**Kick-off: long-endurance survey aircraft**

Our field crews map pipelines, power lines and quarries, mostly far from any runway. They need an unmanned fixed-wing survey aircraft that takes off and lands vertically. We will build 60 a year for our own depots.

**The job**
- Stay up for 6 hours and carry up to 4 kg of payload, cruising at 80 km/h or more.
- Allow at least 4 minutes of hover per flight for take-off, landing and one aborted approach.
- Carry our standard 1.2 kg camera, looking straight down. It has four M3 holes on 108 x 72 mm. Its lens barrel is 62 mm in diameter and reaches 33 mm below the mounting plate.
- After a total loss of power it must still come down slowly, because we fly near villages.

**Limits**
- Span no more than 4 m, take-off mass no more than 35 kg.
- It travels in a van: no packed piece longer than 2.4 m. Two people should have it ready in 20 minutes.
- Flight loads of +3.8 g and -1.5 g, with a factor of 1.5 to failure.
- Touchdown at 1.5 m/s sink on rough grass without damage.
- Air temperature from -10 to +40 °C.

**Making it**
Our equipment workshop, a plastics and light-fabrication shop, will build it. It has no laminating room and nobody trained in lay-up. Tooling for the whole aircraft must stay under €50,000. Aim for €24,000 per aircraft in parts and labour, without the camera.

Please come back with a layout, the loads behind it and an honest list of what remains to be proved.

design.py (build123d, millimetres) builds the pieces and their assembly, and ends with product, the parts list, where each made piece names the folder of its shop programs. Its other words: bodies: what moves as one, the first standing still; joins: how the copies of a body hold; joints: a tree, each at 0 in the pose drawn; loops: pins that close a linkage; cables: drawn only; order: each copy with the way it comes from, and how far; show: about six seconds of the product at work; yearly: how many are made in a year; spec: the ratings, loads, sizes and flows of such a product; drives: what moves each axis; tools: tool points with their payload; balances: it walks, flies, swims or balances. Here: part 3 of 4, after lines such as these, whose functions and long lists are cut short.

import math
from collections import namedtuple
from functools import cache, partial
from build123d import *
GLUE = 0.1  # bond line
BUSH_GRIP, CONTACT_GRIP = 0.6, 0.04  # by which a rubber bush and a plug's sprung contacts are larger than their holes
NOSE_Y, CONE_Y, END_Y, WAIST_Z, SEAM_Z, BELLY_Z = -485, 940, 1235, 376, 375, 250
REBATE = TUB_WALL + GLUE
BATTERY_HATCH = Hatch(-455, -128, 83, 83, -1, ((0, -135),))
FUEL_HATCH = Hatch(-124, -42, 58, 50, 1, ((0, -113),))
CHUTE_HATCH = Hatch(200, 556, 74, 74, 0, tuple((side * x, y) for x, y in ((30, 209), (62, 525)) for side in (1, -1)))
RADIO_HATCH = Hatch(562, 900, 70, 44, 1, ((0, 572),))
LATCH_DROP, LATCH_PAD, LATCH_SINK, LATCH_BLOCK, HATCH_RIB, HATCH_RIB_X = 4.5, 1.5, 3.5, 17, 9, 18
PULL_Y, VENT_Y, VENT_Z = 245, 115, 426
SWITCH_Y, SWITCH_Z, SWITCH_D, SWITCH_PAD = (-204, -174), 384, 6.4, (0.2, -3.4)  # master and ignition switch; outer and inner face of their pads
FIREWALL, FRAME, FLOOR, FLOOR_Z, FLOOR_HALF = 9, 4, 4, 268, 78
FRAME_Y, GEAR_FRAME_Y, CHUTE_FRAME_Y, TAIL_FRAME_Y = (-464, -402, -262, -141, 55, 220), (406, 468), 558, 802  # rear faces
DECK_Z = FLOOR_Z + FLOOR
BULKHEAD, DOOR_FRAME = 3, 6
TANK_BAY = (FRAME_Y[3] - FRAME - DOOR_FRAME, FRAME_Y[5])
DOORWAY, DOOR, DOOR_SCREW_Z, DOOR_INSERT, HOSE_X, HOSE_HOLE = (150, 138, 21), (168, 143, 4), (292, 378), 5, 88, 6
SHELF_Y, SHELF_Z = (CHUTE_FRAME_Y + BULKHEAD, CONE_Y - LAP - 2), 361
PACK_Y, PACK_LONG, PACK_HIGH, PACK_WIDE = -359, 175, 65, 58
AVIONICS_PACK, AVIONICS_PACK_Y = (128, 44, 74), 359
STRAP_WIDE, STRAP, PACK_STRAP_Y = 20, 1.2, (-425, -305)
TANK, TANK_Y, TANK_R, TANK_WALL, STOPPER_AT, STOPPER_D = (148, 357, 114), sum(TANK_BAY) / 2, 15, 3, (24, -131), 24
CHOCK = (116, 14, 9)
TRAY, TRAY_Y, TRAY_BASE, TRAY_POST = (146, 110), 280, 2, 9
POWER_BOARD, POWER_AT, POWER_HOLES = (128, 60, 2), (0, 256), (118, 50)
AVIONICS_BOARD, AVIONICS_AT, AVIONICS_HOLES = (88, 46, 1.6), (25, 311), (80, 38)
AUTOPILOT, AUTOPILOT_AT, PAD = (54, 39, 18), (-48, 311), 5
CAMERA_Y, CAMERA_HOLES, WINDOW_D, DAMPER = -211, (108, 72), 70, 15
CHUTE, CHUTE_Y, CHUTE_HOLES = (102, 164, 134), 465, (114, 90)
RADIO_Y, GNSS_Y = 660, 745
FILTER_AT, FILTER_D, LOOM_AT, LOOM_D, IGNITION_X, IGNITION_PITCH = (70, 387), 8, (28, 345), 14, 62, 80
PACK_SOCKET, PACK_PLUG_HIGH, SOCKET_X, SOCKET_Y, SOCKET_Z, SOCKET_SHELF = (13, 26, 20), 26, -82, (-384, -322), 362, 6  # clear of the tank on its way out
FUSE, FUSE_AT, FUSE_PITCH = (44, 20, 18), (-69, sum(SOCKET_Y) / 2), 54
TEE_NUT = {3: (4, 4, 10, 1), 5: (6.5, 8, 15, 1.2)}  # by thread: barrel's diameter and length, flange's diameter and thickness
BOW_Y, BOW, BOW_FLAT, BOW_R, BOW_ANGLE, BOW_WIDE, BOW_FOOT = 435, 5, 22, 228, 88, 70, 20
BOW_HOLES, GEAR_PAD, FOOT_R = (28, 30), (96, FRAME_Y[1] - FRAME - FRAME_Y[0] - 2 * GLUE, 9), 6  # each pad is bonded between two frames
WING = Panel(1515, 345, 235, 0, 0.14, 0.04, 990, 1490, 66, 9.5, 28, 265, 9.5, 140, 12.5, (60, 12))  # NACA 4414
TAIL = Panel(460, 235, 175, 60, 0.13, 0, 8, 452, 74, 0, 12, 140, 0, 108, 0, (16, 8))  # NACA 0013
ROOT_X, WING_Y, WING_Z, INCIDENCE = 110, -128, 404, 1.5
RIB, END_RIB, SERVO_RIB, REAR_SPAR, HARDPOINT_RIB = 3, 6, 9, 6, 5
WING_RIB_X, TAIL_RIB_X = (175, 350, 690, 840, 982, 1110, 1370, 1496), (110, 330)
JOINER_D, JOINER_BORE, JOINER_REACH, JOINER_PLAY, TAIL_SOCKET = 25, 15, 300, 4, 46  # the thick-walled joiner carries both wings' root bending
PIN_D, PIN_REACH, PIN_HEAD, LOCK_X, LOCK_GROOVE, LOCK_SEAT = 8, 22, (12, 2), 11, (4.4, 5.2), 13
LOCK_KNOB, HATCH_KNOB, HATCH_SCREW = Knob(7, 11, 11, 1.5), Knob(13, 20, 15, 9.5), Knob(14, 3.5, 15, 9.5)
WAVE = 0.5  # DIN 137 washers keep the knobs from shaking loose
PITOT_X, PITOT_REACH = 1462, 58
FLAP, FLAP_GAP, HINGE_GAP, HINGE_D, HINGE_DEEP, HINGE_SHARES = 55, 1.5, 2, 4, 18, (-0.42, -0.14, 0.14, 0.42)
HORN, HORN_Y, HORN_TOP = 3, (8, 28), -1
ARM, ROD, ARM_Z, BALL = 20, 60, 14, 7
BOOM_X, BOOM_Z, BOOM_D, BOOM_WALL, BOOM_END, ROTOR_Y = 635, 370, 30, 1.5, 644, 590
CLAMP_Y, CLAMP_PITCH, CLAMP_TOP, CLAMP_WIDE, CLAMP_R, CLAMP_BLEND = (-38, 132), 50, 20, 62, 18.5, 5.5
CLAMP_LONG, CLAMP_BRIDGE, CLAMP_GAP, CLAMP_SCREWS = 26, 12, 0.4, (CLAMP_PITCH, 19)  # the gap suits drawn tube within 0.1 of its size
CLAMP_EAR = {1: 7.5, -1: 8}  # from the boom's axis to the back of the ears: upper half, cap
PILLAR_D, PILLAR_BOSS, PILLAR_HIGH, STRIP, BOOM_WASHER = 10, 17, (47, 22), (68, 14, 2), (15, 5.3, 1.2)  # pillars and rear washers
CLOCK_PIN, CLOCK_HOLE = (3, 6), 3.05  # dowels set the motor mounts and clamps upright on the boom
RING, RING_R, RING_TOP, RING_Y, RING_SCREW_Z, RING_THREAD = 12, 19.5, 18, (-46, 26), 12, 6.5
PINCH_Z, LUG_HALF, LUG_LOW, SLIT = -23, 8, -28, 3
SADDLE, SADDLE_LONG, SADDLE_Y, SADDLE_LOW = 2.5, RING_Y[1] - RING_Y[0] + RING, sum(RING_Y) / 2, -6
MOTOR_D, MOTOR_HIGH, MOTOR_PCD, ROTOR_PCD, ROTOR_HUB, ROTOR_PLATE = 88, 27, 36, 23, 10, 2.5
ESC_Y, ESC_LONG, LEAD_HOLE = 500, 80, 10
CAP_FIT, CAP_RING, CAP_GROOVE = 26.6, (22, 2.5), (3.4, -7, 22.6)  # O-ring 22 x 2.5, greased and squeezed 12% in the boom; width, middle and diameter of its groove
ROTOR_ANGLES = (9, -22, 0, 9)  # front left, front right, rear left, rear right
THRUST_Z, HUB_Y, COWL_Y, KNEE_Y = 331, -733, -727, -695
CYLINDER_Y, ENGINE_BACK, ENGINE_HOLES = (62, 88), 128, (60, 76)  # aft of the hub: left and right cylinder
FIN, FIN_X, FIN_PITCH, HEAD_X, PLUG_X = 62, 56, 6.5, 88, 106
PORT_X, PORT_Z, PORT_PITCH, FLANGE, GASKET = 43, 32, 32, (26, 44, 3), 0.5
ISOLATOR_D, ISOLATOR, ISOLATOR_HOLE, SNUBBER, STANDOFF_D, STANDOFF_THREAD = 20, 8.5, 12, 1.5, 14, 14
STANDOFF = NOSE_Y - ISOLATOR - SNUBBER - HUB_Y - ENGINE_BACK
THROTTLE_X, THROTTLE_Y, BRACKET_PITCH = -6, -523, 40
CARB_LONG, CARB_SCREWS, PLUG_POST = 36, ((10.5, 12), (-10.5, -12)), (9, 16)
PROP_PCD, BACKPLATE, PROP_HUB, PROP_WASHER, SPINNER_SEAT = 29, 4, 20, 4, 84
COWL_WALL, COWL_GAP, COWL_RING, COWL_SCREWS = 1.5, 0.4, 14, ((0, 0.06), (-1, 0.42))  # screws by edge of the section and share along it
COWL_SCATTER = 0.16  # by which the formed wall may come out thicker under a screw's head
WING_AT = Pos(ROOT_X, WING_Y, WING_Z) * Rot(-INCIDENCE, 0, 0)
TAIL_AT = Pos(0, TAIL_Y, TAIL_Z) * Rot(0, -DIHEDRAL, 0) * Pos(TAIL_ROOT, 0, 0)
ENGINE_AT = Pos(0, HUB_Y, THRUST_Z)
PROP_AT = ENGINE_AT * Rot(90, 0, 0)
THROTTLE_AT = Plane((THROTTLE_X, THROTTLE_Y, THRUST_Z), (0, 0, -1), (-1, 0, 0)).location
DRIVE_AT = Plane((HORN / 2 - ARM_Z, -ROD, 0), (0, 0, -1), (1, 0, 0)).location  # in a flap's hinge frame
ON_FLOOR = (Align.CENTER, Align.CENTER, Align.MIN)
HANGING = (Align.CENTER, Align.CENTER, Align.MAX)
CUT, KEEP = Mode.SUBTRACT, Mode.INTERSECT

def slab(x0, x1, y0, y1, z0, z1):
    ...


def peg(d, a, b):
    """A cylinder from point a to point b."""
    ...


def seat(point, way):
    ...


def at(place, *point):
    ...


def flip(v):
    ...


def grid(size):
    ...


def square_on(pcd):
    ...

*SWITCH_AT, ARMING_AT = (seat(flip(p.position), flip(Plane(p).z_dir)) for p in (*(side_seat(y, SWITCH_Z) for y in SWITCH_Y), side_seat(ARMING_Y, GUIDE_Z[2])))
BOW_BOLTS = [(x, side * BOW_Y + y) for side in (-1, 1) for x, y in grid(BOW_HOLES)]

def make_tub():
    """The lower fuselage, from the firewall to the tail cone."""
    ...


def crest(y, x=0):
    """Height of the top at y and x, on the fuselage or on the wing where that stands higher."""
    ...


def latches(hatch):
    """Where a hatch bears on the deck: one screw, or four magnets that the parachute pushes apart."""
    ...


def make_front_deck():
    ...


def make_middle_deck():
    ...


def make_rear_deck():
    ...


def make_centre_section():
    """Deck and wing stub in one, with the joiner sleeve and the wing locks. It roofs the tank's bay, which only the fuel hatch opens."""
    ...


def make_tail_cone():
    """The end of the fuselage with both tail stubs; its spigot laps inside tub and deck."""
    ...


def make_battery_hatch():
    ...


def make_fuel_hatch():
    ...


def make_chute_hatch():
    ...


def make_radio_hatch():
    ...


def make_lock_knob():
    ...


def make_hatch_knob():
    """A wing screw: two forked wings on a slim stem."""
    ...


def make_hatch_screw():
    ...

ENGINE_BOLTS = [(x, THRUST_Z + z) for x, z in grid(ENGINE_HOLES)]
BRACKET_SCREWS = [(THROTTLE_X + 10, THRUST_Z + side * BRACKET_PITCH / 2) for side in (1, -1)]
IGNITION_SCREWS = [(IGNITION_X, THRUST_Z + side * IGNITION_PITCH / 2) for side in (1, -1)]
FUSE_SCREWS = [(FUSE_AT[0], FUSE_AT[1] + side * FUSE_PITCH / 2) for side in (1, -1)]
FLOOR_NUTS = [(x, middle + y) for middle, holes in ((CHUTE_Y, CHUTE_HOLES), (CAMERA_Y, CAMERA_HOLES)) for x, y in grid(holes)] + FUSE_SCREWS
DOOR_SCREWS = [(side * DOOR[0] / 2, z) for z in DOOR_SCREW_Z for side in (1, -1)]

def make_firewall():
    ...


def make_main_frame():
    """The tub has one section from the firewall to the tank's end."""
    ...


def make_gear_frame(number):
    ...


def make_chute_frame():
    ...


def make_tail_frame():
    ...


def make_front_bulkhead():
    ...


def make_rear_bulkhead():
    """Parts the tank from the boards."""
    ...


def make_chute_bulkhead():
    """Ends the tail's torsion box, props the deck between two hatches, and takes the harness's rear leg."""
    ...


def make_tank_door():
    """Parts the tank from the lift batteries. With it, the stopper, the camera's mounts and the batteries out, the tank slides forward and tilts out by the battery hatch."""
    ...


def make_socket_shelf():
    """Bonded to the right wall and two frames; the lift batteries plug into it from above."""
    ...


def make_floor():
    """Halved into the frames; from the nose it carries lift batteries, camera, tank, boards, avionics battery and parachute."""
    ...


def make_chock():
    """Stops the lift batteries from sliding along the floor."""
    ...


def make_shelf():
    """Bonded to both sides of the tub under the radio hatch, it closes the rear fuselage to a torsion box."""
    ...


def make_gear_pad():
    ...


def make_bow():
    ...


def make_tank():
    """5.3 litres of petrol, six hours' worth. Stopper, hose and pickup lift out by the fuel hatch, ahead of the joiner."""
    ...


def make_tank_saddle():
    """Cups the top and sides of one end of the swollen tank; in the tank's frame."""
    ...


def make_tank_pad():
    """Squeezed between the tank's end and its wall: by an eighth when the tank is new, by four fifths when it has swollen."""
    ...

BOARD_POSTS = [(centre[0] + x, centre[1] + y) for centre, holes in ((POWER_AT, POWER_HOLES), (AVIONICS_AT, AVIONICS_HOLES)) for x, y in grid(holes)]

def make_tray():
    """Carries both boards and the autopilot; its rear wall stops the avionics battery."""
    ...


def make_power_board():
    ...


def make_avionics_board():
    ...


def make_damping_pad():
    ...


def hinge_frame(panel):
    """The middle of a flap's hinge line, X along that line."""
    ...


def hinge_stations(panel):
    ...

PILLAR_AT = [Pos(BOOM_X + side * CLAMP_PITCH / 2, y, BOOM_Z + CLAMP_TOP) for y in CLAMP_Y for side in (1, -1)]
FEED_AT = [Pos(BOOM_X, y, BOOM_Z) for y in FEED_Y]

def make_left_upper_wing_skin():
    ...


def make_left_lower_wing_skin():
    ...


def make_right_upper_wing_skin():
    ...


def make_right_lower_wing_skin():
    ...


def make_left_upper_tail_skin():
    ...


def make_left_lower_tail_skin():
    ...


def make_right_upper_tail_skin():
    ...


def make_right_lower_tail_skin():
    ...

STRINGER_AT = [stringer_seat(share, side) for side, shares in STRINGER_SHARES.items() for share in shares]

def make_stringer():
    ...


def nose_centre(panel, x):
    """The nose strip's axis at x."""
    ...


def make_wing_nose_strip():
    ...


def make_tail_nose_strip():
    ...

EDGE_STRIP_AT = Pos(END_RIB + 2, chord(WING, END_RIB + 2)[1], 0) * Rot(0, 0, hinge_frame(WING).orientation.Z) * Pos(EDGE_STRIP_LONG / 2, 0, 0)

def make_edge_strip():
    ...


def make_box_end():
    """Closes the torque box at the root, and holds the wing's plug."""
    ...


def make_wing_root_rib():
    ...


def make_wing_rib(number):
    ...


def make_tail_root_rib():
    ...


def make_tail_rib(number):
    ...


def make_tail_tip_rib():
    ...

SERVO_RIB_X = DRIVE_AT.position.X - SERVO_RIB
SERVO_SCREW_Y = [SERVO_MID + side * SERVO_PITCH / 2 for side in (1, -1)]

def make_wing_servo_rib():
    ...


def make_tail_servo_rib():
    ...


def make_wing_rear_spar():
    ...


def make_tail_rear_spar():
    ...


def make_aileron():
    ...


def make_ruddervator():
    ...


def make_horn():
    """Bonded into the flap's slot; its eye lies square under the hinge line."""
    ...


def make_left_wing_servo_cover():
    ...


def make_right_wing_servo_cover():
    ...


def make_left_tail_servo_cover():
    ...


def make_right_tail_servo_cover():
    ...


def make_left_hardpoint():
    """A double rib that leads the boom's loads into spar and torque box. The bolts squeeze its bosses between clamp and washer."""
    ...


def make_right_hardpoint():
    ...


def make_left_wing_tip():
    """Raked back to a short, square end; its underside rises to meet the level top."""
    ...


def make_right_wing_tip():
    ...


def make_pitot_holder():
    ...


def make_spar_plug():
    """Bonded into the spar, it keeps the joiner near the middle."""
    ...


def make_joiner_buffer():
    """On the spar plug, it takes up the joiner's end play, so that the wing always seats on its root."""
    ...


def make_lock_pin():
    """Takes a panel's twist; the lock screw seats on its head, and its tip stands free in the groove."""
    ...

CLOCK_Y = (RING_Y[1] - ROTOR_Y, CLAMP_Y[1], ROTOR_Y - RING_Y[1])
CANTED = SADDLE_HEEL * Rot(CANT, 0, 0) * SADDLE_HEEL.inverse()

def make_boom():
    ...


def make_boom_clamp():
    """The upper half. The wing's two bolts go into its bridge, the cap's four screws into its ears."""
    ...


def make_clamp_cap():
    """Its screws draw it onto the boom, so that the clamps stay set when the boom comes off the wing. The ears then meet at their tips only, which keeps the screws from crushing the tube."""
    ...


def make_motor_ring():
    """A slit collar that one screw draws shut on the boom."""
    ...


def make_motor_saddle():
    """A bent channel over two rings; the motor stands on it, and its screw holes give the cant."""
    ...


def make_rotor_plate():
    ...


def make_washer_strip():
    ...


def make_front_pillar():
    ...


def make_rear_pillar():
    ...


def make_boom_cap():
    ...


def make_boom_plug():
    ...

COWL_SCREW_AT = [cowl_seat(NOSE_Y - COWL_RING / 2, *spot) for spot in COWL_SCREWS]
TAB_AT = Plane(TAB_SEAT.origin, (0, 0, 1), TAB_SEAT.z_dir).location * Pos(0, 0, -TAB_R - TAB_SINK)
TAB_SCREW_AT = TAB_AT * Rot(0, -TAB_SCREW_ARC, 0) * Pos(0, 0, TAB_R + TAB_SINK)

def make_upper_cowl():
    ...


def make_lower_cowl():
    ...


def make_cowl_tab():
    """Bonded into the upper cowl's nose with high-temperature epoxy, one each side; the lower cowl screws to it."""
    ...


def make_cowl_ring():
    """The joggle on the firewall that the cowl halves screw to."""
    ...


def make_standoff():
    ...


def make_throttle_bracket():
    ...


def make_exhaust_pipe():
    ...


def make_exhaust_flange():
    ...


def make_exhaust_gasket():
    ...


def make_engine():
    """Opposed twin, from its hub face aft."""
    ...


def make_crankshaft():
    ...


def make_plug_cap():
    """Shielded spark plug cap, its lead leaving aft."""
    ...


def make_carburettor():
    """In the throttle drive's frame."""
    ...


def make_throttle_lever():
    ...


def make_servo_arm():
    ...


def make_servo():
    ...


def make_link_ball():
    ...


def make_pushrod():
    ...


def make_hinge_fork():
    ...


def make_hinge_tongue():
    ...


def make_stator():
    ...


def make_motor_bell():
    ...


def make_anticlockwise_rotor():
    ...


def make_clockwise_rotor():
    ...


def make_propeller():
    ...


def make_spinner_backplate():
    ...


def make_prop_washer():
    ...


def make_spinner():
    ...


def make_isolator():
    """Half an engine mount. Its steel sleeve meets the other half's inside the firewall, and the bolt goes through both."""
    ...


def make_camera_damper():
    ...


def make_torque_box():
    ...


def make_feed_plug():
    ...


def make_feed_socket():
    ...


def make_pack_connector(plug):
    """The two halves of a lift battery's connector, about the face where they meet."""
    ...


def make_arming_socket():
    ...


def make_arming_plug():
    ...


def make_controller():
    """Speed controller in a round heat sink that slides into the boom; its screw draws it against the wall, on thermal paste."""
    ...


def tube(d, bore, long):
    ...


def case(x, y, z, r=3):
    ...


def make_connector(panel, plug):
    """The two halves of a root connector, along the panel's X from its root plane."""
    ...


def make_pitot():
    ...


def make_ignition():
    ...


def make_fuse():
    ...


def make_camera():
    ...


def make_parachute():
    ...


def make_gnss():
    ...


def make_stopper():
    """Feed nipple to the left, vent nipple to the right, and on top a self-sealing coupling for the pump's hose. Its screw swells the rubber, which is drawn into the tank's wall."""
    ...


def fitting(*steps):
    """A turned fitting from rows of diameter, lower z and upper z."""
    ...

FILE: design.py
@cache
def make_strap(half, high, r):
    """A hook-and-loop strap round a load and the floor under it."""
    with BuildPart() as strap:
        with BuildSketch(Plane.XZ):
            for grow, mode in ((STRAP, Mode.ADD), (0, CUT)):
                with Locations((0, -FLOOR - grow)):
                    Rectangle(2 * (half + grow), FLOOR + grow + high / 2, align=(Align.CENTER, Align.MIN), mode=mode)
                with Locations((0, high + grow)):
                    RectangleRounded(2 * (half + grow), high, r + grow, align=(Align.CENTER, Align.MAX), mode=mode)
        extrude(amount=STRAP_WIDE / 2, both=True)
    return strap.part


# ---------------------------------------------------------------- standard parts


@cache
def cap_screw(d, long):
    """ISO 4762"""
    head, key = {3: (5.5, 2.5), 4: (7, 3), 5: (8.5, 4)}[d]
    with BuildPart() as screw:
        Cylinder(head / 2, d, align=ON_FLOOR)
        Cylinder(d / 2, long, align=HANGING)
        with BuildSketch(Plane.XY.offset(d)):
            RegularPolygon(key / 2, 6, major_radius=False)
        extrude(amount=-0.55 * d, mode=CUT)
    return screw.part


@cache
def button_screw(d, long):
    """ISO 7380"""
    head, high, key = 1.9 * d, 0.55 * d, {3: 2, 4: 2.5, 5: 3}[d]
    with BuildPart() as screw:
        with BuildSketch(Plane.XZ):
            with BuildLine():
                Polyline((0.4 * d, high), (0, high), (0, -long), (d / 2, -long), (d / 2, 0), (head / 2, 0), (head / 2, 0.08 * d))
                RadiusArc((head / 2, 0.08 * d), (0.4 * d, high), -d)
            make_face()
        revolve(axis=Axis.Z)
        with BuildSketch(Plane.XY.offset(high)):
            RegularPolygon(key / 2, 6, major_radius=False)
        extrude(amount=-0.35 * d, mode=CUT)
    return screw.part


@cache
def tapping_screw(d, long):
    with BuildPart() as screw:
        with BuildSketch(Plane.XZ):
            Polygon((0, -long), (0.1 * d, -long), (d / 2, 0.8 * d - long), (d / 2, 0), (0.95 * d, 0), (0.95 * d, 0.48 * d), (0.62 * d, 0.83 * d), (0, 0.83 * d), align=None)
        revolve(axis=Axis.Z)
    return screw.part


@cache
def make_servo_screw():
    with BuildPart() as screw:
        Cylinder(2.2, 2.5, align=ON_FLOOR)
        Cylinder(1.1, SERVO_RIB + 2, align=HANGING)
        with BuildSketch(Plane.XY.offset(2.5)):
            RegularPolygon(1, 6, major_radius=False)
        extrude(amount=-1.5, mode=CUT)
    return screw.part


@cache
def make_o_ring():
    with BuildPart() as seal:
        Torus(sum(CAP_RING) / 2, CAP_RING[1] / 2)
    return seal.part


@cache
def make_clock_pin():
    """ISO 2338"""
    with BuildPart() as pin:
        Cylinder(CLOCK_PIN[0] / 2, CLOCK_PIN[1], align=ON_FLOOR)
        chamfer(pin.edges().filter_by(GeomType.CIRCLE), 0.3)
    return pin.part


@cache
def insert_nut(d, long):
    with BuildPart() as bush:
        Cylinder(d / 2 + 0.5, long, align=HANGING)
        Hole(d / 2)
    return bush.part


@cache
def tee_nut(d):
    barrel, long, flange, thick = TEE_NUT[d]
    with BuildPart() as nut:
        Cylinder(flange / 2, thick, align=HANGING)
        Cylinder(barrel / 2, long, align=ON_FLOOR)
        Hole(d / 2)
    return nut.part


@cache
def make_toggle():
    """Its shoulder bears on the inside of the deck."""
    with BuildPart() as switch:
        add(slab(-6.5, 6.5, -4, 4, -11, 0))
        add(slab(-5, 5, -0.4, 0.4, -15, -11))
        add(peg(6, (0, 0, 0), (0, 0, 8)))
        add(peg(3, (0, 0, 8), (0, 0, 18)))
    return switch.part


@cache
def thin_nut(d):
    """ISO 4035"""
    flats, high = {6: (10, 3.2), 8: (13, 4)}[d]
    with BuildPart() as nut:
        with BuildSketch():
            RegularPolygon(flats / 2, 6, major_radius=False)
            Circle(d / 2, mode=CUT)
        extrude(amount=high)
    return nut.part


# ---------------------------------------------------------------- places


def twin(place, even="x", mid=0):
    """The place of the opposite copy, for a piece that is its own mirror image about that plane of its own."""
    p = Plane(place)
    way = {"x": p.x_dir, "y": p.y_dir, "z": p.z_dir}[even]
    return Plane(flip(p.origin + way * 2 * mid), flip(p.x_dir) * (-1 if even == "x" else 1), flip(p.z_dir) * (-1 if even == "z" else 1)).location


def pair(places, even="x", mid=0):
    """All copies of the left side, then all of the right."""
    return [*places, *(twin(place, even, mid) for place in places)]


ALONG_X, FORWARD, UPSIDE_DOWN = Plane.YZ.location, Plane.XZ.location, Rot(180, 0, 0)
PANELS = ((WING, WING_AT), (TAIL, TAIL_AT))
WING_HINGE, TAIL_HINGE = (place * hinge_frame(panel) for panel, place in PANELS)


def on_panels(local, even="x"):
    """Copies for the left and right wing, then the left and right tail; local gives them in a panel's frame."""
    return [p for panel, place in PANELS for p in pair([place * spot for spot in local(panel)], even)]


def on_drives(spots, even="x"):
    """Copies for the four flap drives, then the throttle's."""
    return on_panels(lambda panel: [hinge_frame(panel) * DRIVE_AT * spot for spot in spots], even) + [THROTTLE_AT * spot for spot in spots]


def rib_places(place, x, thick=RIB):
    return pair([place * Pos(x, 0, 0) * ALONG_X], "z", thick / 2)


def hatch_spots(*hatches):
    return [Pos(*spot) for hatch in hatches for spot in latches(hatch)]


lock_seat = lambda panel: seat((-LOCK_X, panel.pin_y, panel.pin_z + (1 if panel is WING else -1) * LOCK_SEAT), (0, 0, 1 if panel is WING else -1))
LOCK_AT = on_panels(lambda panel: [lock_seat(panel)])
HINGE_AT = on_panels(lambda panel: [hinge_frame(panel) * Pos(x, 0, 0) for x in hinge_stations(panel)])
WING_PLUG_AT, TAIL_PLUG_AT = (pair([place * Pos(0, panel.plug_y, panel.plug_z)], "y") for panel, place in PANELS)
BOX_AT = pair([WING_PLUG_AT[0] * ALONG_X])
NOSE_STRIP_AT = on_panels(lambda panel: [seat(nose_centre(panel, END_RIB + 1), nose_centre(panel, panel.length) - nose_centre(panel, 0))])
PITOT_AT = twin(WING_AT * Pos(PITOT_X, 0, 0))
TAIL_SPAR = TAIL_SOCKET + TAIL_RIB_X[-1] + RIB + 2
WING_SPAR = WING_RIB_X[-1] + RIB + 2

BOOM_AT = pair([Pos(BOOM_X, 0, BOOM_Z)])
UNIT_AT = [Pos(x, y, BOOM_Z) for y in (-ROTOR_Y, ROTOR_Y) for x in (BOOM_X, -BOOM_X)]
MOUNT_AT = [place * Rot(0, 0, 180 * (place.position.Y > 0)) for place in UNIT_AT]
SADDLE_AT = [place * CANTED for place in MOUNT_AT]
MOTOR_AT = [place * Pos(0, 0, RING_TOP + SADDLE) for place in SADDLE_AT]
BELL_AT = [place * Rot(0, 0, angle) for place, angle in zip(MOTOR_AT, ROTOR_ANGLES)]
ROTOR_AT = [place * Pos(0, 0, MOTOR_HIGH) for place in BELL_AT]
outboard = lambda place: place * Rot(0, 0, 0 if place.position.X > 0 else 180) * FORWARD
RING_AT = [outboard(Pos(at(place, 0, y, 0))) for place in MOUNT_AT for y in RING_Y]
END_AT = [place * seat((0, side * BOOM_END, 0), (0, side, 0)) for side in (-1, 1) for place in BOOM_AT]
CLAMP_AT = [outboard(place * Pos(0, y, 0)) for place in BOOM_AT for y in CLAMP_Y]
ESC_AT = [Pos(x, y, BOOM_Z) for y in (-ESC_Y, ESC_Y) for x in (BOOM_X, -BOOM_X)]
BOLT_Z = PILLAR_HIGH[0] + STRIP[2], PILLAR_HIGH[1] + BOOM_WASHER[2]

PORT_AT = [ENGINE_AT * Pos(side * PORT_X, y, PORT_Z) * Rot(0, 0, 90 - 90 * side) for side, y in zip((1, -1), CYLINDER_Y)]
PLUG_CAP_AT = [ENGINE_AT * Pos(side * PLUG_X, y, 0) * Rot(0, 90 - 90 * side, 0) for side, y in zip((1, -1), CYLINDER_Y)]
on_firewall = lambda spots, ahead=0: [Pos(x, NOSE_Y - ahead, z) * FORWARD for x, z in spots]
behind_firewall = lambda spots, aft=0: [seat((x, NOSE_Y + FIREWALL + aft, z), (0, 1, 0)) for x, z in spots]
CAMERA_POSTS = [Pos(x, CAMERA_Y + y, 0) for x, y in grid(CAMERA_HOLES)]
CAMERA_Z, PAD_Z, BOARD_Z = DECK_Z + DAMPER, BELLY_Z + REBATE, DECK_Z + TRAY_POST
STOPPER = Vector(STOPPER_AT[0], TANK_Y + STOPPER_AT[1], DECK_Z + TANK[2])
CLUNK = Vector(STOPPER.X, TANK_Y + 120, DECK_Z + TANK_WALL + 6 + GLUE)
PACK_CHOCK = (PACK_LONG + CHOCK[1]) / 2
TANK_END_AT = [Pos(0, TANK_Y, DECK_Z) * Rot(0, 0, turn) for turn in (180, 0)]
SOCKET_AT = [Pos(SOCKET_X, y, SOCKET_Z) for y in SOCKET_Y]
CLIP_AT = [  # stopper's feed and vent, filter's inlet and outlet, carburettor, vent
    *(Pos(STOPPER) * seat((side * 17, 0, 6), (side, 0, 0)) for side in (1, -1)), *behind_firewall([FILTER_AT], 8), *on_firewall([FILTER_AT], 20),
    THROTTLE_AT * seat((-19, ROD, THROTTLE_X), (-1, 0, 0)), Pos(0, VENT_Y, VENT_Z - 12) * UPSIDE_DOWN,
]
PULL_AT = Pos(0, PULL_Y, crest(PULL_Y) + LATCH_PAD)
LATCH_AT = hatch_spots(BATTERY_HATCH, RADIO_HATCH, FUEL_HATCH)
*KNOB_AT, FUEL_SCREW_AT = (spot * Pos(0, 0, LATCH_DROP + LATCH_PAD) for spot in LATCH_AT)
EXHAUST_SCREW_AT = [place * Pos(0, y, GASKET + FLANGE[2]) for place in PORT_AT for y in (PORT_PITCH / 2, -PORT_PITCH / 2)]
COWL_SEATS = pair(COWL_SCREW_AT) + pair([TAB_SCREW_AT])

if __name__ == "__main__":
    assembly = Compound(children=[
        Pos() * make_tub(),  # Tub-1
        Pos() * make_front_deck(),  # Front deck-1
        Pos() * make_centre_section(),  # Centre section-1
        Pos() * make_middle_deck(),  # Middle deck-1
        Pos() * make_rear_deck(),  # Rear deck-1
        Pos() * make_tail_cone(),  # Tail cone-1
        Pos() * make_battery_hatch(),  # Battery hatch-1
        Pos() * make_fuel_hatch(),  # Fuel hatch-1
        Pos() * make_chute_hatch(),  # Chute hatch-1
        Pos() * make_radio_hatch(),  # Radio hatch-1
        *[p * Pos(0, 0, WAVE) * make_hatch_knob() for p in [*KNOB_AT, PULL_AT]],  # Hatch knob
        FUEL_SCREW_AT * Pos(0, 0, WAVE) * make_hatch_screw(),  # Hatch screw-1
        *[p * insert_nut(4, 6) for p in [*(spot * Pos(0, 0, -LATCH_SINK) for spot in LATCH_AT), *LOCK_AT, PULL_AT * Pos(0, 0, -HATCH_KNOB.shank) * UPSIDE_DOWN]],  # Knob insert
        *[p * insert_nut(4, 4) for p in [*KNOB_AT, FUEL_SCREW_AT]],  # Hatch insert
        *[p * tube(9, 4.3, WAVE) for p in [*KNOB_AT, PULL_AT, *LOCK_AT, FUEL_SCREW_AT, *EXHAUST_SCREW_AT]],  # Wave washer
        *[p * Pos(0, 0, z) * fitting((6, 0, 3)) for z in (-3, 0) for p in hatch_spots(CHUTE_HATCH)],  # Magnet
        Pos(0, NOSE_Y + FIREWALL, 0) * FORWARD * make_firewall(),  # Firewall-1
        *[Pos(0, y, 0) * FORWARD * make_main_frame() for y in FRAME_Y],  # Main frame
        Pos(0, GEAR_FRAME_Y[0], 0) * FORWARD * make_gear_frame(1),  # Gear frame A-1
        Pos(0, GEAR_FRAME_Y[1], 0) * FORWARD * make_gear_frame(2),  # Gear frame B-1
        Pos(0, CHUTE_FRAME_Y, 0) * FORWARD * make_chute_frame(),  # Chute frame-1
        Pos(0, TAIL_FRAME_Y, 0) * FORWARD * make_tail_frame(),  # Tail frame-1
        Pos(0, 0, FLOOR_Z) * make_floor(),  # Floor-1
        *[Pos(0, y, DECK_Z) * make_chock() for y in (PACK_Y - PACK_CHOCK, PACK_Y + PACK_CHOCK)],  # Chock
        Pos(0, 0, SHELF_Z) * make_shelf(),  # Shelf-1
        Pos(0, TANK_BAY[0] + DOOR_FRAME, 0) * FORWARD * make_front_bulkhead(),  # Front bulkhead-1
        Pos(0, TANK_BAY[1] + BULKHEAD, 0) * FORWARD * make_rear_bulkhead(),  # Rear bulkhead-1
        Pos(0, SHELF_Y[0], 0) * FORWARD * make_chute_bulkhead(),  # Chute bulkhead-1
        Pos(0, TANK_BAY[0], 0) * FORWARD * make_tank_door(),  # Tank door-1
        *[Pos(x, TANK_BAY[0] + DOOR_FRAME, z) * FORWARD * tube(DOOR_INSERT, 3, DOOR_FRAME) for x, z in DOOR_SCREWS],  # Door insert
        *[Pos(x, TANK_BAY[0] - DOOR[2], z) * FORWARD * button_screw(3, 8) for x, z in DOOR_SCREWS],  # Door screw
        *[Pos(0, y, 0) * make_bow() for y in (-BOW_Y, BOW_Y)],  # Bow
        *[Pos(0, y, PAD_Z) * make_gear_pad() for y in (-BOW_Y, BOW_Y)],  # Gear pad
        *[Pos(x, y, BELLY_Z - BOW) * UPSIDE_DOWN * button_screw(5, 16) for x, y in BOW_BOLTS],  # Bow bolt
        *[Pos(x, y, PAD_Z + GEAR_PAD[2]) * UPSIDE_DOWN * tee_nut(5) for x, y in BOW_BOLTS],  # Gear nut
        *[p * tube(ISOLATOR_D, 5.3, SNUBBER) for p in on_firewall(ENGINE_BOLTS, ISOLATOR) + behind_firewall(ENGINE_BOLTS, ISOLATOR)],  # Washer
        *[Pos(side * PACK_WIDE / 2, PACK_Y, DECK_Z) * case(PACK_WIDE, PACK_LONG, PACK_HIGH) for side in (1, -1)],  # Lift battery
        Pos(0, AVIONICS_PACK_Y, DECK_Z) * case(*AVIONICS_PACK),  # Avionics battery-1
        *[Pos(0, y, DECK_Z) * make_strap(PACK_WIDE, PACK_HIGH, 3) for y in PACK_STRAP_Y],  # Battery strap
        Pos(0, AVIONICS_PACK_Y, DECK_Z) * make_strap(AVIONICS_PACK[0] / 2, AVIONICS_PACK[2], 3),  # Avionics strap-1
        Pos(0, 0, SOCKET_Z - SOCKET_SHELF) * make_socket_shelf(),  # Socket shelf-1
        *[p * make_pack_connector(False) for p in SOCKET_AT],  # Pack socket
        *[p * make_pack_connector(True) for p in SOCKET_AT],  # Pack plug
        Pos(*FUSE_AT, DECK_Z) * Rot(0, 0, 90) * make_fuse(),  # Main fuse-1
        *[Pos(x, y, DECK_Z + 3) * button_screw(3, 8) for x, y in FUSE_SCREWS],  # Fuse screw
        ARMING_AT * make_arming_socket(),  # Arming socket-1
        ARMING_AT * make_arming_plug(),  # Arming plug-1
        Pos(0, 0, DECK_Z) * make_tray(),  # Tray-1
        Pos(*POWER_AT, BOARD_Z) * make_power_board(),  # Power board-1
        Pos(*AVIONICS_AT, BOARD_Z) * make_avionics_board(),  # Avionics board-1
        *[Pos(x, y, BOARD_Z + (POWER_BOARD, AVIONICS_BOARD)[k // 4][2]) * tapping_screw(2.9, 9.5) for k, (x, y) in enumerate(BOARD_POSTS)],  # Board screw
        Pos(*AUTOPILOT_AT, DECK_Z + TRAY_BASE) * make_damping_pad(),  # Damping pad-1
        Pos(*AUTOPILOT_AT, DECK_Z + TRAY_BASE + PAD) * case(*AUTOPILOT),  # Autopilot-1
        *[p * Pos(0, 0, SWITCH_PAD[1]) * make_toggle() for p in SWITCH_AT],  # Switch
        *[p * Pos(0, 0, SWITCH_PAD[0]) * thin_nut(6) for p in SWITCH_AT],  # Switch nut
        Pos(0, TANK_Y, DECK_Z) * make_tank(),  # Tank-1
        *[p * make_tank_saddle() for p in TANK_END_AT],  # Tank saddle
        *[p * Pos(0, TANK_BAY[1] - TANK_Y, TANK[2] / 2) * FORWARD * make_tank_pad() for p in TANK_END_AT],  # Tank pad
        Pos(STOPPER) * make_stopper(),  # Tank stopper-1
        Pos(CLUNK) * FORWARD * fitting((12, -9, 3), (4, 3, 9)),  # Clunk-1
        Pos(0, VENT_Y, VENT_Z) * fitting((4, -17, -11), (5, -11, 0), (10, 0, 3), (4, 3, 10)),  # Tank vent-1
        on_firewall([FILTER_AT])[0] * fitting((4, -23, -15), (FILTER_D, -15, 0), (13, 0, 18), (4, 18, 26)),  # Fuel filter-1
        behind_firewall([FILTER_AT])[0] * thin_nut(FILTER_D),  # Filter nut-1
        *[p * tube(7, 4, 4) for p in CLIP_AT],  # Hose clip
        on_firewall([LOOM_AT], -FIREWALL - 1)[0] * tube(LOOM_D + BUSH_GRIP, 10, FIREWALL + 2),  # Loom bush-1
        Pos(0, CAMERA_Y, CAMERA_Z) * make_camera(),  # Camera-1
        *[p * make_isolator() for p in on_firewall(ENGINE_BOLTS) + behind_firewall(ENGINE_BOLTS)],  # Isolator
        *[p * Pos(0, 0, DECK_Z) * make_camera_damper() for p in CAMERA_POSTS],  # Camera damper
        *[p * Pos(0, 0, CAMERA_Z + 3) * button_screw(3, 8) for p in CAMERA_POSTS],  # Camera screw
        Pos(0, CHUTE_Y, DECK_Z) * make_parachute(),  # Parachute-1
        *[Pos(x, y, FLOOR_Z) * tee_nut(3) for x, y in FLOOR_NUTS],  # Tee nut
        *[Pos(x, CHUTE_Y + y, DECK_Z + 3) * button_screw(3, 8) for x, y in grid(CHUTE_HOLES)],  # Parachute screw
        Pos(0, RADIO_Y, SHELF_Z + RIB) * case(48, 66, 18),  # Radio-1
        Pos(0, GNSS_Y, SHELF_Z + RIB) * make_gnss(),  # Satellite receiver-1
        *[p * cap_screw(5, 40) for p in behind_firewall(ENGINE_BOLTS, ISOLATOR + SNUBBER)],  # Mount bolt
        *[p * cap_screw(5, 16) for p in on_firewall(ENGINE_BOLTS, ISOLATOR + SNUBBER + STANDOFF + 6)],  # Engine screw
        *[p * make_standoff() for p in on_firewall(ENGINE_BOLTS, ISOLATOR + SNUBBER)],  # Standoff
        ENGINE_AT * make_engine(),  # Engine-1
        PROP_AT * make_crankshaft(),  # Crankshaft-1
        *[p * make_plug_cap() for p in PLUG_CAP_AT],  # Plug cap
        THROTTLE_AT * make_carburettor(),  # Carburettor-1
        *[ENGINE_AT * seat((x, ENGINE_BACK + CARB_LONG, z), (0, 1, 0)) * cap_screw(4, 45) for x, z in CARB_SCREWS],  # Carburettor screw
        THROTTLE_AT * Pos(0, ROD, 0) * make_throttle_lever(),  # Throttle lever-1
        THROTTLE_AT * make_throttle_bracket(),  # Throttle bracket-1
        on_firewall([(IGNITION_X, THRUST_Z)])[0] * make_ignition(),  # Ignition-1
        *[p * tapping_screw(2.9, 9.5) for p in on_firewall(BRACKET_SCREWS + IGNITION_SCREWS, 3)],  # Firewall screw
        *[p * make_exhaust_gasket() for p in PORT_AT],  # Exhaust gasket
        *[p * Pos(0, 0, GASKET) * make_exhaust_flange() for p in PORT_AT],  # Exhaust flange
        *[p * Pos(0, 0, GASKET) * make_exhaust_pipe() for p in PORT_AT],  # Exhaust pipe
        *[p * Pos(0, 0, WAVE) * cap_screw(4, 12) for p in EXHAUST_SCREW_AT],  # Exhaust screw
        Pos() * make_cowl_ring(),  # Cowl ring-1
        Pos() * make_upper_cowl(),  # Upper cowl-1
        Pos() * make_lower_cowl(),  # Lower cowl-1
        *[p * Pos(0, 0, -COWL_WALL - 0.2) * insert_nut(3, 4) for p in COWL_SEATS[:4]],  # Cowl insert
        *[p * Pos(0, 0, COWL_SCATTER) * button_screw(3, 6) for p in COWL_SEATS],  # Cowl screw
        *[p * make_cowl_tab() for p in pair([TAB_AT], "y")],  # Cowl tab
        PROP_AT * make_spinner_backplate(),  # Spinner backplate-1
        PROP_AT * Pos(0, 0, BACKPLATE) * make_propeller(),  # Propeller-1
        PROP_AT * Pos(0, 0, BACKPLATE + PROP_HUB) * make_prop_washer(),  # Propeller washer-1
        *[PROP_AT * Pos(x, y, BACKPLATE + PROP_HUB + PROP_WASHER) * cap_screw(5, 40) for x, y in square_on(PROP_PCD)],  # Propeller bolt
        PROP_AT * make_spinner(),  # Spinner-1
        PROP_AT * Pos(0, 0, SPINNER_SEAT) * cap_screw(5, 60),  # Spinner screw-1
        WING_AT * Pos(-2 * ROOT_X - JOINER_REACH, WING.spar_y, WING.spar_z) * ALONG_X * tube(JOINER_D, JOINER_BORE, 2 * (ROOT_X + JOINER_REACH)),  # Joiner-1
        WING_AT * make_left_upper_wing_skin(),  # Left upper wing skin-1
        WING_AT * make_left_lower_wing_skin(),  # Left lower wing skin-1
        twin(WING_AT) * make_right_upper_wing_skin(),  # Right upper wing skin-1
        twin(WING_AT) * make_right_lower_wing_skin(),  # Right lower wing skin-1
        *[p * tube(WING.spar_d, JOINER_D + 0.1, WING_SPAR) for p in pair([WING_AT * Pos(0, WING.spar_y, WING.spar_z) * ALONG_X])],  # Wing spar
        *[p * make_spar_plug() for p in pair([WING_AT * Pos(JOINER_REACH + JOINER_PLAY, WING.spar_y, WING.spar_z) * ALONG_X])],  # Spar plug
        *[p * make_joiner_buffer() for p in pair([WING_AT * Pos(JOINER_REACH + JOINER_PLAY - PAD, WING.spar_y, WING.spar_z) * ALONG_X])],  # Joiner buffer
        *[p * make_wing_root_rib() for p in rib_places(WING_AT, 0, END_RIB)],  # Wing root rib
        *[p * make_wing_rib(1) for p in rib_places(WING_AT, WING_RIB_X[0])],  # Wing rib A
        *[p * make_wing_rib(2) for p in rib_places(WING_AT, WING_RIB_X[1])],  # Wing rib B
        *[p * make_wing_rib(3) for p in rib_places(WING_AT, WING_RIB_X[2])],  # Wing rib C
        *[p * make_wing_rib(4) for p in rib_places(WING_AT, WING_RIB_X[3])],  # Wing rib D
        *[p * make_wing_rib(5) for p in rib_places(WING_AT, WING_RIB_X[4])],  # Wing rib E
        *[p * make_wing_rib(6) for p in rib_places(WING_AT, WING_RIB_X[5])],  # Wing rib F
        *[p * make_wing_rib(7) for p in rib_places(WING_AT, WING_RIB_X[6])],  # Wing rib G
        *[p * make_wing_rib(8) for p in rib_places(WING_AT, WING_RIB_X[7])],  # Wing rib H
        *[p * make_stringer() for p in pair([WING_AT * place for place in STRINGER_AT], "y")],  # Stringer
        *[p * make_torque_box() for p in BOX_AT],  # Torque box
        *[p * make_box_end() for p in BOX_AT],  # Box end
        *[p * make_wing_nose_strip() for p in NOSE_STRIP_AT[:2]],  # Wing nose strip
        *[p * make_tail_nose_strip() for p in NOSE_STRIP_AT[2:]],  # Tail nose strip
        *[p * make_edge_strip() for p in pair([WING_AT * EDGE_STRIP_AT])],  # Edge strip
        *[p * make_wing_servo_rib() for p in rib_places(WING_HINGE, SERVO_RIB_X, SERVO_RIB)],  # Wing servo rib
        *[p * make_wing_rear_spar() for p in pair([WING_HINGE * Pos(0, -HINGE_GAP, 0) * FORWARD], "z", REAR_SPAR / 2)],  # Wing rear spar
        WING_AT * make_left_hardpoint(),  # Left hardpoint-1
        twin(WING_AT) * make_right_hardpoint(),  # Right hardpoint-1
        WING_AT * Pos(WING.length, 0, 0) * make_left_wing_tip(),  # Left wing tip-1
        twin(WING_AT * Pos(WING.length, 0, 0)) * make_right_wing_tip(),  # Right wing tip-1
        WING_AT * make_left_wing_servo_cover(),  # Left wing servo cover-1
        twin(WING_AT) * make_right_wing_servo_cover(),  # Right wing servo cover-1
        *[p * make_aileron() for p in pair([WING_HINGE])],  # Aileron
        PITOT_AT * make_pitot_holder(),  # Pitot holder-1
        PITOT_AT * make_pitot(),  # Pitot-1
        *[p * make_connector(WING, True) for p in WING_PLUG_AT],  # Wing plug
        *[p * make_connector(WING, False) for p in WING_PLUG_AT],  # Wing socket
        TAIL_AT * make_left_upper_tail_skin(),  # Left upper tail skin-1
        TAIL_AT * make_left_lower_tail_skin(),  # Left lower tail skin-1
        twin(TAIL_AT) * make_right_upper_tail_skin(),  # Right upper tail skin-1
        twin(TAIL_AT) * make_right_lower_tail_skin(),  # Right lower tail skin-1
        *[p * tube(TAIL.spar_d, TAIL.spar_d - 2, TAIL_SPAR) for p in pair([TAIL_AT * Pos(-TAIL_SOCKET, TAIL.spar_y, 0) * ALONG_X])],  # Tail spar
        *[p * make_tail_root_rib() for p in rib_places(TAIL_AT, 0, END_RIB)],  # Tail root rib
        *[p * make_tail_rib(1) for p in rib_places(TAIL_AT, TAIL_RIB_X[0])],  # Tail rib A
        *[p * make_tail_rib(2) for p in rib_places(TAIL_AT, TAIL_RIB_X[1])],  # Tail rib B
        *[p * make_tail_tip_rib() for p in rib_places(TAIL_AT, TAIL.length - END_RIB, END_RIB)],  # Tail tip rib

        *[p * make_tail_servo_rib() for p in rib_places(TAIL_HINGE, SERVO_RIB_X, SERVO_RIB)],  # Tail servo rib
        *[p * make_tail_rear_spar() for p in pair([TAIL_HINGE * Pos(0, -HINGE_GAP, 0) * FORWARD], "z", REAR_SPAR / 2)],  # Tail rear spar
        TAIL_AT * make_left_tail_servo_cover(),  # Left tail servo cover-1
        twin(TAIL_AT) * make_right_tail_servo_cover(),  # Right tail servo cover-1
        *[p * make_ruddervator() for p in pair([TAIL_HINGE])],  # Ruddervator
        *[p * make_connector(TAIL, True) for p in TAIL_PLUG_AT],  # Tail plug
        *[p * make_connector(TAIL, False) for p in TAIL_PLUG_AT],  # Tail socket
        *[p * make_lock_pin() for p in on_panels(lambda panel: [seat((0, panel.pin_y, panel.pin_z), (-1, 0, 0))])],  # Lock pin
        *[p * Pos(0, 0, WAVE) * make_lock_knob() for p in LOCK_AT],  # Lock knob
        *[p * make_hinge_fork() for p in HINGE_AT],  # Hinge fork
        *[p * make_hinge_tongue() for p in HINGE_AT],  # Hinge tongue
        *[p * make_horn() for hinge in (WING_HINGE, TAIL_HINGE) for p in rib_places(hinge, -HORN / 2, HORN)],  # Horn
        *[p * make_servo() for p in on_drives([Pos()])],  # Servo
        *[p * make_servo_arm() for p in on_drives([Pos()], "y")],  # Servo arm
        *[p * make_servo_screw() for p in on_drives([Pos(0, y, 2) for y in SERVO_SCREW_Y])],  # Servo screw
        *[p * make_pushrod() for p in on_drives([Pos(ARM, 0, ARM_Z + 4)])],  # Pushrod
        *[p * make_link_ball() for p in on_drives([Pos(ARM, y, ARM_Z) for y in (0, ROD)])],  # Link ball
        *[p * cap_screw(3, 10) for p in on_drives([Pos(ARM, y, ARM_Z + BALL) for y in (0, ROD)])],  # Link screw
        *[p * make_boom() for p in BOOM_AT],  # Boom
        *[p * make_boom_clamp() for p in CLAMP_AT],  # Boom clamp
        *[p * make_clamp_cap() for p in CLAMP_AT],  # Clamp cap
        *[p * seat((x, -CLAMP_EAR[-1], z), (0, -1, 0)) * cap_screw(3, 16) for p in CLAMP_AT for x, z in grid(CLAMP_SCREWS)],  # Clamp screw
        *[p * make_front_pillar() for p in pair(PILLAR_AT[:2])],  # Front pillar
        *[p * make_rear_pillar() for p in pair(PILLAR_AT[2:])],  # Rear pillar
        *[p * Pos(0, CLAMP_Y[0], CLAMP_TOP + PILLAR_HIGH[0]) * make_washer_strip() for p in BOOM_AT],  # Washer strip
        *[p * Pos(0, 0, PILLAR_HIGH[1]) * tube(*BOOM_WASHER) for p in pair(PILLAR_AT[2:])],  # Boom washer
        *[p * Pos(0, 0, BOLT_Z[0]) * cap_screw(5, 60) for p in pair(PILLAR_AT[:2])],  # Front boom bolt
        *[p * Pos(0, 0, BOLT_Z[1]) * cap_screw(5, 40) for p in pair(PILLAR_AT[2:])],  # Rear boom bolt
        *[p * make_feed_plug() for p in pair(FEED_AT, "y")],  # Feed plug
        *[p * make_feed_socket() for p in pair(FEED_AT, "y")],  # Feed socket
        *[p * Pos(0, y, RING_TOP - CLOCK_PIN[1]) * make_clock_pin() for p in BOOM_AT for y in CLOCK_Y],  # Clock pin
        *[p * Pos(0, 0, RING_TOP + SADDLE - 8) * tube(LEAD_HOLE + BUSH_GRIP, 7.6, 8) for p in UNIT_AT],  # Motor bush
        *[p * make_boom_cap() for p in END_AT[:2]],  # Boom cap
        *[p * make_boom_plug() for p in END_AT[2:]],  # Boom plug
        *[p * Pos(0, 0, CAP_GROOVE[1]) * make_o_ring() for p in END_AT],  # Cap ring
        *[p * make_controller() for p in ESC_AT],  # Speed controller
        *[p * Pos(0, 0, -BOOM_D / 2) * UPSIDE_DOWN * button_screw(3, 6) for p in ESC_AT],  # Controller screw
        *[p * make_motor_ring() for p in RING_AT],  # Motor ring
        *[p * seat((LUG_HALF, PINCH_Z, 0), (1, 0, 0)) * cap_screw(3, 16) for p in RING_AT],  # Pinch screw
        *[p * make_motor_saddle() for p in SADDLE_AT],  # Motor saddle
        *[p * seat((side * (RING_R + SADDLE), RING_SCREW_Z, 0), (side, 0, 0)) * button_screw(3, 8) for p in RING_AT for side in (1, -1)],  # Saddle screw
        *[p * make_stator() for p in MOTOR_AT],  # Lift stator
        *[p * Pos(x, y, -SADDLE) * UPSIDE_DOWN * cap_screw(4, 8) for p in MOTOR_AT for x, y in square_on(MOTOR_PCD)],  # Motor screw
        *[p * make_motor_bell() for p in BELL_AT],  # Lift bell
        *[ROTOR_AT[k] * make_anticlockwise_rotor() for k in (0, 3)],  # Anticlockwise rotor
        *[ROTOR_AT[k] * make_clockwise_rotor() for k in (1, 2)],  # Clockwise rotor
        *[p * Pos(0, 0, ROTOR_HUB) * make_rotor_plate() for p in ROTOR_AT],  # Rotor plate
        *[p * Pos(x, y, ROTOR_HUB + ROTOR_PLATE) * cap_screw(3, 20) for p in ROTOR_AT for x, y in square_on(ROTOR_PCD)],  # Rotor screw
    ])


# ---------------------------------------------------------------- product

GREY, BLACK, ANODISED = "#c3c6d0 paint", "#1c1c1e paint", "#1a1a1c anodised"
SIDES, RIB_NAMES = ("Left", "Right"), [f"Wing rib {letter}" for letter in "ABCDEFGH"]
UNITS = ("front left rotor", "front right rotor", "rear left rotor", "rear right rotor")
ROTORS = ("Anticlockwise rotor-1", "Clockwise rotor-1", "Clockwise rotor-2", "Anticlockwise rotor-2")
FLAPS = ("left aileron", "right aileron", "left ruddervator", "right ruddervator", "throttle")
FLAP_COPIES = ("Aileron-1", "Aileron-2", "Ruddervator-1", "Ruddervator-2", "Throttle lever-1")
TRAVEL = (20, 20, 25, 25, 37.5)
DRIVES = on_drives([Pos()])
FRAMES = [*(f"Main frame-{k}" for k in range(1, 7)), "Gear frame A-1", "Gear frame B-1", "Chute frame-1", "Tail frame-1"]
DECKS = ["Front deck-1", "Centre section-1", "Middle deck-1", "Rear deck-1"]
SCREWED_HATCHES = {"Battery": BATTERY_HATCH, "Radio": RADIO_HATCH, "Fuel": FUEL_HATCH}
UP, DOWN, AHEAD, AFT, LEFT, RIGHT = (0, 0, 1), (0, 0, -1), (0, -1, 0), (0, 1, 0), (1, 0, 0), (-1, 0, 0)


def made(names, material, finish):
    return {name: {"folder": name.lower().replace(" ", "_"), "material": material, "finish": finish} for name in names.split(", ")}


def bought(what, grams, finish, **more):
    return {"bought": what, "grams": grams, "finish": finish, **more}


def standard(names, what, finish="#2a2a2c zinc steel"):
    return {name: {"bought": what, "finish": finish} for name in names.split(", ")}


def thread(d, start, end, male=False):
    return {"male": male, "d": d, "pitch": {3: 0.5, 4: 0.7, 5: 0.8, 8: 1.25}[d], "from": list(start), "to": list(end)}


def copies(name, first, last=None):
    return [f"{name}-{k}" for k in range(first, (last or first) + 1)]


def lot(name, k, each):
    """The copies of one piece that belong to unit k."""
    return copies(name, k * each + 1, (k + 1) * each)


def way(place, *local):
    return list(at(place, *local) - at(place, 0, 0, 0))


def hand(side, points):
    return [Vector(p) if side > 0 else flip(Vector(p)) for p in points]


def put(names, side=UP, travel=60, **more):
    return {"put": [names] if isinstance(names, str) else names, "from": list(side), "travel": travel, **more}


def moved(names, *path):
    return {"put": [names] if isinstance(names, str) else names, "path": [list(move) for move in path]}


def group(name, first, *steps):
    return {"group": name, "steps": [{"put": [first] if isinstance(first, str) else first}, *steps]}


ENGINE, CARB, MOTOR = "opposed twin two-stroke petrol engine 60 cc 4 kW", "diaphragm carburettor with throttle", "brushless outrunner motor 170 rpm/V 44 V 2500 W"
SERVO, LINK, HINGE = "digital servo 7.4 V 2 N m, metal gears, with arm", "pushrod with two M3 ball links", "pin hinge 4 mm"
LAMINATE = "standard-modulus prepreg, 80% lengthwise and 20% hoop plies, bending strength 570 MPa or more"
PIECES = {
    **made("Tub", "PET", GREY),  # it bears spilt petrol
    **made("Upper cowl, Lower cowl", "PPSU", "#c3c6d0 plastic"),
    **made("Left upper wing skin, Left lower wing skin, Right upper wing skin, Right lower wing skin", "PC", GREY),
    **made("Left upper tail skin, Left lower tail skin, Right upper tail skin, Right lower tail skin", "PC", GREY),
    **made("Front deck, Centre section, Middle deck, Rear deck, Tail cone, Battery hatch, Fuel hatch, Chute hatch, Radio hatch", "PA12", GREY),
    **made("Left wing tip, Right wing tip", "PA12", GREY),
    **made("Left wing servo cover, Right wing servo cover, Left tail servo cover, Right tail servo cover", "PA12", GREY),
    **made("Cowl ring, Throttle bracket, Tray, Left hardpoint, Right hardpoint, Pitot holder, Tank saddle", "PA12", "dark grey plastic"),
    **made("Firewall", "plywood", BLACK),  # sealed against petrol
    **made("Main frame, Floor, Front bulkhead, Rear bulkhead, Tank door", "plywood", "plywood"),  # varnished against petrol
    **made("Gear frame A, Gear frame B, Chute frame, Chute bulkhead, Tail frame, Chock, Shelf, Socket shelf, Gear pad, Spar plug, Box end", "plywood", "plywood"),
    **made(", ".join(RIB_NAMES) + ", Wing root rib, Wing servo rib, Wing rear spar", "plywood", "plywood"),
    **made("Tail root rib, Tail rib A, Tail rib B, Tail servo rib, Tail rear spar", "plywood", "plywood"),
    **made("Tail tip rib", "plywood", GREY),
    **made("Aileron, Ruddervator", "spruce", GREY),
    **made("Stringer, Wing nose strip, Tail nose strip, Edge strip", "spruce", "spruce"),
    **made("Bow, Boom", "aluminium 7075-T6", GREY),
    **made("Boom clamp, Clamp cap, Motor ring, Horn, Washer strip, Rotor plate, Front pillar, Rear pillar, Standoff", "aluminium 6061-T6", ANODISED),
    **made("Motor saddle, Cowl tab", "aluminium 5052-H32", ANODISED),
    **made("Lock pin", "stainless steel 303", "stainless steel"),
    **made("Hatch knob, Hatch screw", "stainless steel 303", "stainless steel"),
    **made("Lock knob", "stainless steel 303", "blackened steel"),
    **made("Boom cap", "acetal (POM)", "#d8281c plastic"),
    **made("Boom plug", "acetal (POM)", "black plastic"),
    **made("Exhaust pipe, Exhaust flange", "stainless steel 304", "#6e6a58 steel"),
    **made("Exhaust gasket", "copper", "copper"),
    **made("Tank", "HDPE", "white plastic"),
    **made("Damping pad, Tank pad, Joiner buffer", "foam", "black foam"),
    **made("Power board, Avionics board", "FR4", "green"),
    "Engine": bought(ENGINE, 1280, "#9a978c aluminium", material="aluminium A356", threads=[thread(4, (side * PORT_X, y + dy, PORT_Z), (side * PORT_X, y + dy, PORT_Z - 12)) for side, y in zip((1, -1), CYLINDER_Y) for dy in (PORT_PITCH / 2, -PORT_PITCH / 2)] + [thread(4, (x, ENGINE_BACK, z), (x, ENGINE_BACK - 12, z)) for x, z in CARB_SCREWS]),
    "Crankshaft": bought(ENGINE, 250, "steel", material="steel C45", threads=[thread(5, (x, y, 0), (x, y, -14)) for x, y in square_on(PROP_PCD)] + [thread(5, (0, 0, 34), (0, 0, 18))]),
    "Plug cap": bought("shielded push-on cap for a CM-6 spark plug", 30, "chrome"),
    "Carburettor": bought(CARB, 120, "aluminium"),
    "Throttle lever": bought(CARB, 10, "steel", threads=[thread(3, (ARM, 0, ARM_Z), (ARM, 0, ARM_Z - 3))]),
    "Ignition": bought("capacitor ignition unit for a twin, 6 to 12.6 V 0.8 A", 150, "aluminium"),
    "Propeller": bought("carbon propeller 21 x 13 inch", 130, "#141418 paint"),
    "Spinner": bought("spinner 2.5 inch: cone", 55, "#2c2c2e paint", material="aluminium 6061-T6"),
    "Spinner backplate": bought("spinner 2.5 inch: backplate", 33, "#2c2c2e paint", material="aluminium 6061-T6"),
    "Propeller washer": bought("propeller washer, four bolts on 29", 13, "aluminium", material="aluminium 6061-T6"),
    "Isolator": bought("half of a through-bolted engine mount 20 x 8.5, NBR 45 Shore on a steel sleeve", 6, "black rubber"),
    "Camera damper": bought("silicone gel mount 15 x 15, 2.5 N/mm, M3 stud and M3 tapped hole", 5, "#6a9ad0 rubber", threads=[thread(3, (0, 0, DAMPER), (0, 0, DAMPER - 6)), thread(3, (0, 0, 0), (0, 0, -6), True)]),  # 14 Hz under the camera
    "Lift stator": bought(MOTOR, 270, BLACK, threads=[thread(4, (x, y, 0), (x, y, 8)) for x, y in square_on(MOTOR_PCD)]),
    "Lift bell": bought(MOTOR, 190, BLACK, threads=[thread(3, (x, y, MOTOR_HIGH), (x, y, MOTOR_HIGH - 9)) for x, y in square_on(ROTOR_PCD)]),
    "Anticlockwise rotor": bought("carbon propeller 26 x 8.5 inch, anticlockwise", 75, "#3c3c3c paint"),
    "Clockwise rotor": bought("carbon propeller 26 x 8.5 inch, clockwise", 75, "#3c3c3c paint"),
    "Speed controller": bought("brushless speed controller 12S 80 A for 30 mm tube, with bullet plugs", 110, "aluminium", threads=[thread(3, (0, 0, -13.5), (0, 0, -7))]),
    "Servo": bought(SERVO, 40, BLACK),
    "Servo arm": bought(SERVO, 4, BLACK, threads=[thread(3, (ARM, 0, ARM_Z), (ARM, 0, ARM_Z - 3))]),
    "Servo screw": bought("socket-head servo screw 2.2 x 11 for wood", 0.5, "stainless steel", threads=[{"male": True, "d": 2.2, "pitch": -0.8, "from": [0, 0, 0], "to": [0, 0, -SERVO_RIB - 2]}]),
    "Pushrod": bought(LINK, 5, "black plastic"),
    "Link ball": bought(LINK, 1, "brass"),
    "Hinge fork": bought(HINGE, 0.2, "grey plastic"),
    "Hinge tongue": bought(HINGE, 0.3, "grey plastic"),
    "Joiner": bought(f"roll-wrapped carbon tube {JOINER_D} x {JOINER_BORE} x 820, {LAMINATE}", 400, BLACK),
    "Wing spar": bought(f"roll-wrapped carbon tube 28 x 25.1 x 1501, {LAMINATE}", 280, BLACK),
    "Torque box": bought("carbon box tube 80 x 25 x 1, 497 long, braided at 45 degrees", 155, BLACK),
    "Tail spar": bought("roll-wrapped carbon tube 12 x 10 x 381", 20, BLACK),
    "Wing plug": bought("keyed plug, 4 x 60 A and 10 signal pins", 30, "black plastic"),
    "Wing socket": bought("keyed socket with floating contacts, 4 x 60 A and 10 signal pins", 30, "black plastic"),
    "Tail plug": bought("keyed plug, 3 pins 5 A", 3, "black plastic"),
    "Tail socket": bought("keyed socket with floating contacts, 3 pins 5 A", 3, "black plastic"),
    "Feed plug": bought("keyed round plug, 2 x 60 A and 2 signal pins", 7, "black plastic"),
    "Feed socket": bought("keyed round socket with floating contacts, 2 x 60 A and 2 signal pins", 8, "black plastic"),
    "Pack plug": bought("keyed battery plug 150 A, 300 A peak", 22, "#d8b418 plastic"),
    "Pack socket": bought("keyed battery socket 150 A, 300 A peak", 22, "#d8b418 plastic"),
    "Motor bush": bought("cable bush for a 10 mm hole, bore 7.6, 8 long", 0.4, "black rubber", material="rubber EPDM"),
    "Loom bush": bought("cable bush for a 14 mm hole, bore 10, 11 long", 1, "black rubber", material="rubber NBR"),
    "Cap ring": {"bought": "ORING 22x2.5", "material": "rubber EPDM"},
    "Pitot": bought("pitot tube with airspeed sensor, 5 V", 12, "#6a6a6a steel"),
    "Lift battery": bought("lithium polymer battery 6S 22.2 V 10 Ah 25C with protection, thermistor and balance port", 1380, "#28468c plastic"),
    "Avionics battery": bought("lithium ion battery 2S6P 7.4 V 30 Ah with protection and thermistor", 870, "#8c8c8c plastic"),
    "Battery strap": bought("hook-and-loop strap 20 x 500", 8, "black fabric", material="fabric", flexible=True),
    "Avionics strap": bought("hook-and-loop strap 20 x 500", 8, "black fabric", material="fabric", flexible=True),
    "Autopilot": bought("autopilot with inertial sensors, barometer and two supply inputs, 5 V 2.5 W", 45, "#d07018 plastic"),
    "Radio": bought("telemetry and control radio with antenna, 5 V 3 W", 70, "aluminium"),
    "Satellite receiver": bought("RTK satellite receiver with antenna and compass, 5 V 1 W", 75, "black plastic"),
    "Camera": bought("survey camera 61 MP with lens, 7.4 V 6 W", 1200, "black plastic"),
    "Parachute": bought("parachute for 30 kg in a spring launcher, with self-powered release and fall sensor", 930, "#d85a18 fabric"),
    "Tank stopper": bought("expanding petrol tank stopper with feed, vent and filler nipples", 22, "black rubber", material="rubber NBR"),
    "Clunk": bought("fuel pickup weight with felt filter", 12, "brass"),
    "Tank vent": bought("fuel vent fitting", 3, "#3a3a40 aluminium"),
    "Fuel filter": bought("bulkhead fuel filter M8 for 3 mm hose", 10, "aluminium", threads=[thread(FILTER_D, (0, 0, 0), (0, 0, -15), True)]),
    "Switch": bought("toggle switch 28 V 10 A with M6 x 0.75 bush", 6, "chrome", threads=[{"male": True, "d": 6, "pitch": 0.75, "from": [0, 0, 0], "to": [0, 0, 8]}]),
    "Hose clip": bought("spring hose clip for 5 mm hose", 0.5, "zinc steel"),
    "Arming plug": bought("anti-spark shorting plug 150 A, 300 A peak", 20, "#d8281c plastic"),
    "Arming socket": bought("anti-spark panel socket 150 A, 300 A peak", 22, "black plastic"),
    "Main fuse": bought("bolt-down MIDI fuse 150 A 58 V in its covered holder", 40, "black plastic"),
    # Every screw into metal goes in with medium threadlocker, but for those on a wave washer
    **standard("Switch nut", "ISO4035 M6x0.75", "chrome"),
    **standard("Filter nut", "ISO4035 M8", "stainless steel"),
    **standard("Wave washer", "DIN137 M4", "stainless steel"),
    "Magnet": {"bought": "MAGNET 6x3"},
    "Knob insert": {"bought": "INSERT M4x6"},
    "Hatch insert": {"bought": "INSERT M4x4"},
    "Cowl insert": {"bought": "INSERT M3x4"},
    "Tee nut": bought("pronged tee nut M3 x 4 for wood", 1, "zinc steel", threads=[thread(3, (0, 0, FLOOR), (0, 0, -1))]),
    "Door insert": bought("barbed brass insert M3, 5 x 6, for wood", 0.6, "brass", threads=[thread(3, (0, 0, DOOR_FRAME), (0, 0, 0))]),
    "Gear nut": bought("pronged tee nut M5 x 8 for wood", 3, "zinc steel", threads=[thread(5, (0, 0, TEE_NUT[5][1]), (0, 0, -TEE_NUT[5][3]))]),
    "Washer": bought("mudguard washer 5.3 x 20 x 1.5", 3.4, "stainless steel", material="stainless steel 304"),
    "Boom washer": bought("large washer 5.3 x 15 x 1.2", 1.4, "#2a2a2c zinc steel", material="steel C45"),
    **standard("Clock pin", "ISO2338 3x6", "stainless steel"),
    **standard("Bow bolt", "ISO7380 M5x16", "stainless steel"),
    **standard("Board screw, Firewall screw", "TAPPING 2.9x9.5", "stainless steel"),
    **standard("Engine screw", "ISO4762 M5x16"),
    **standard("Carburettor screw", "ISO4762 M4x45"),
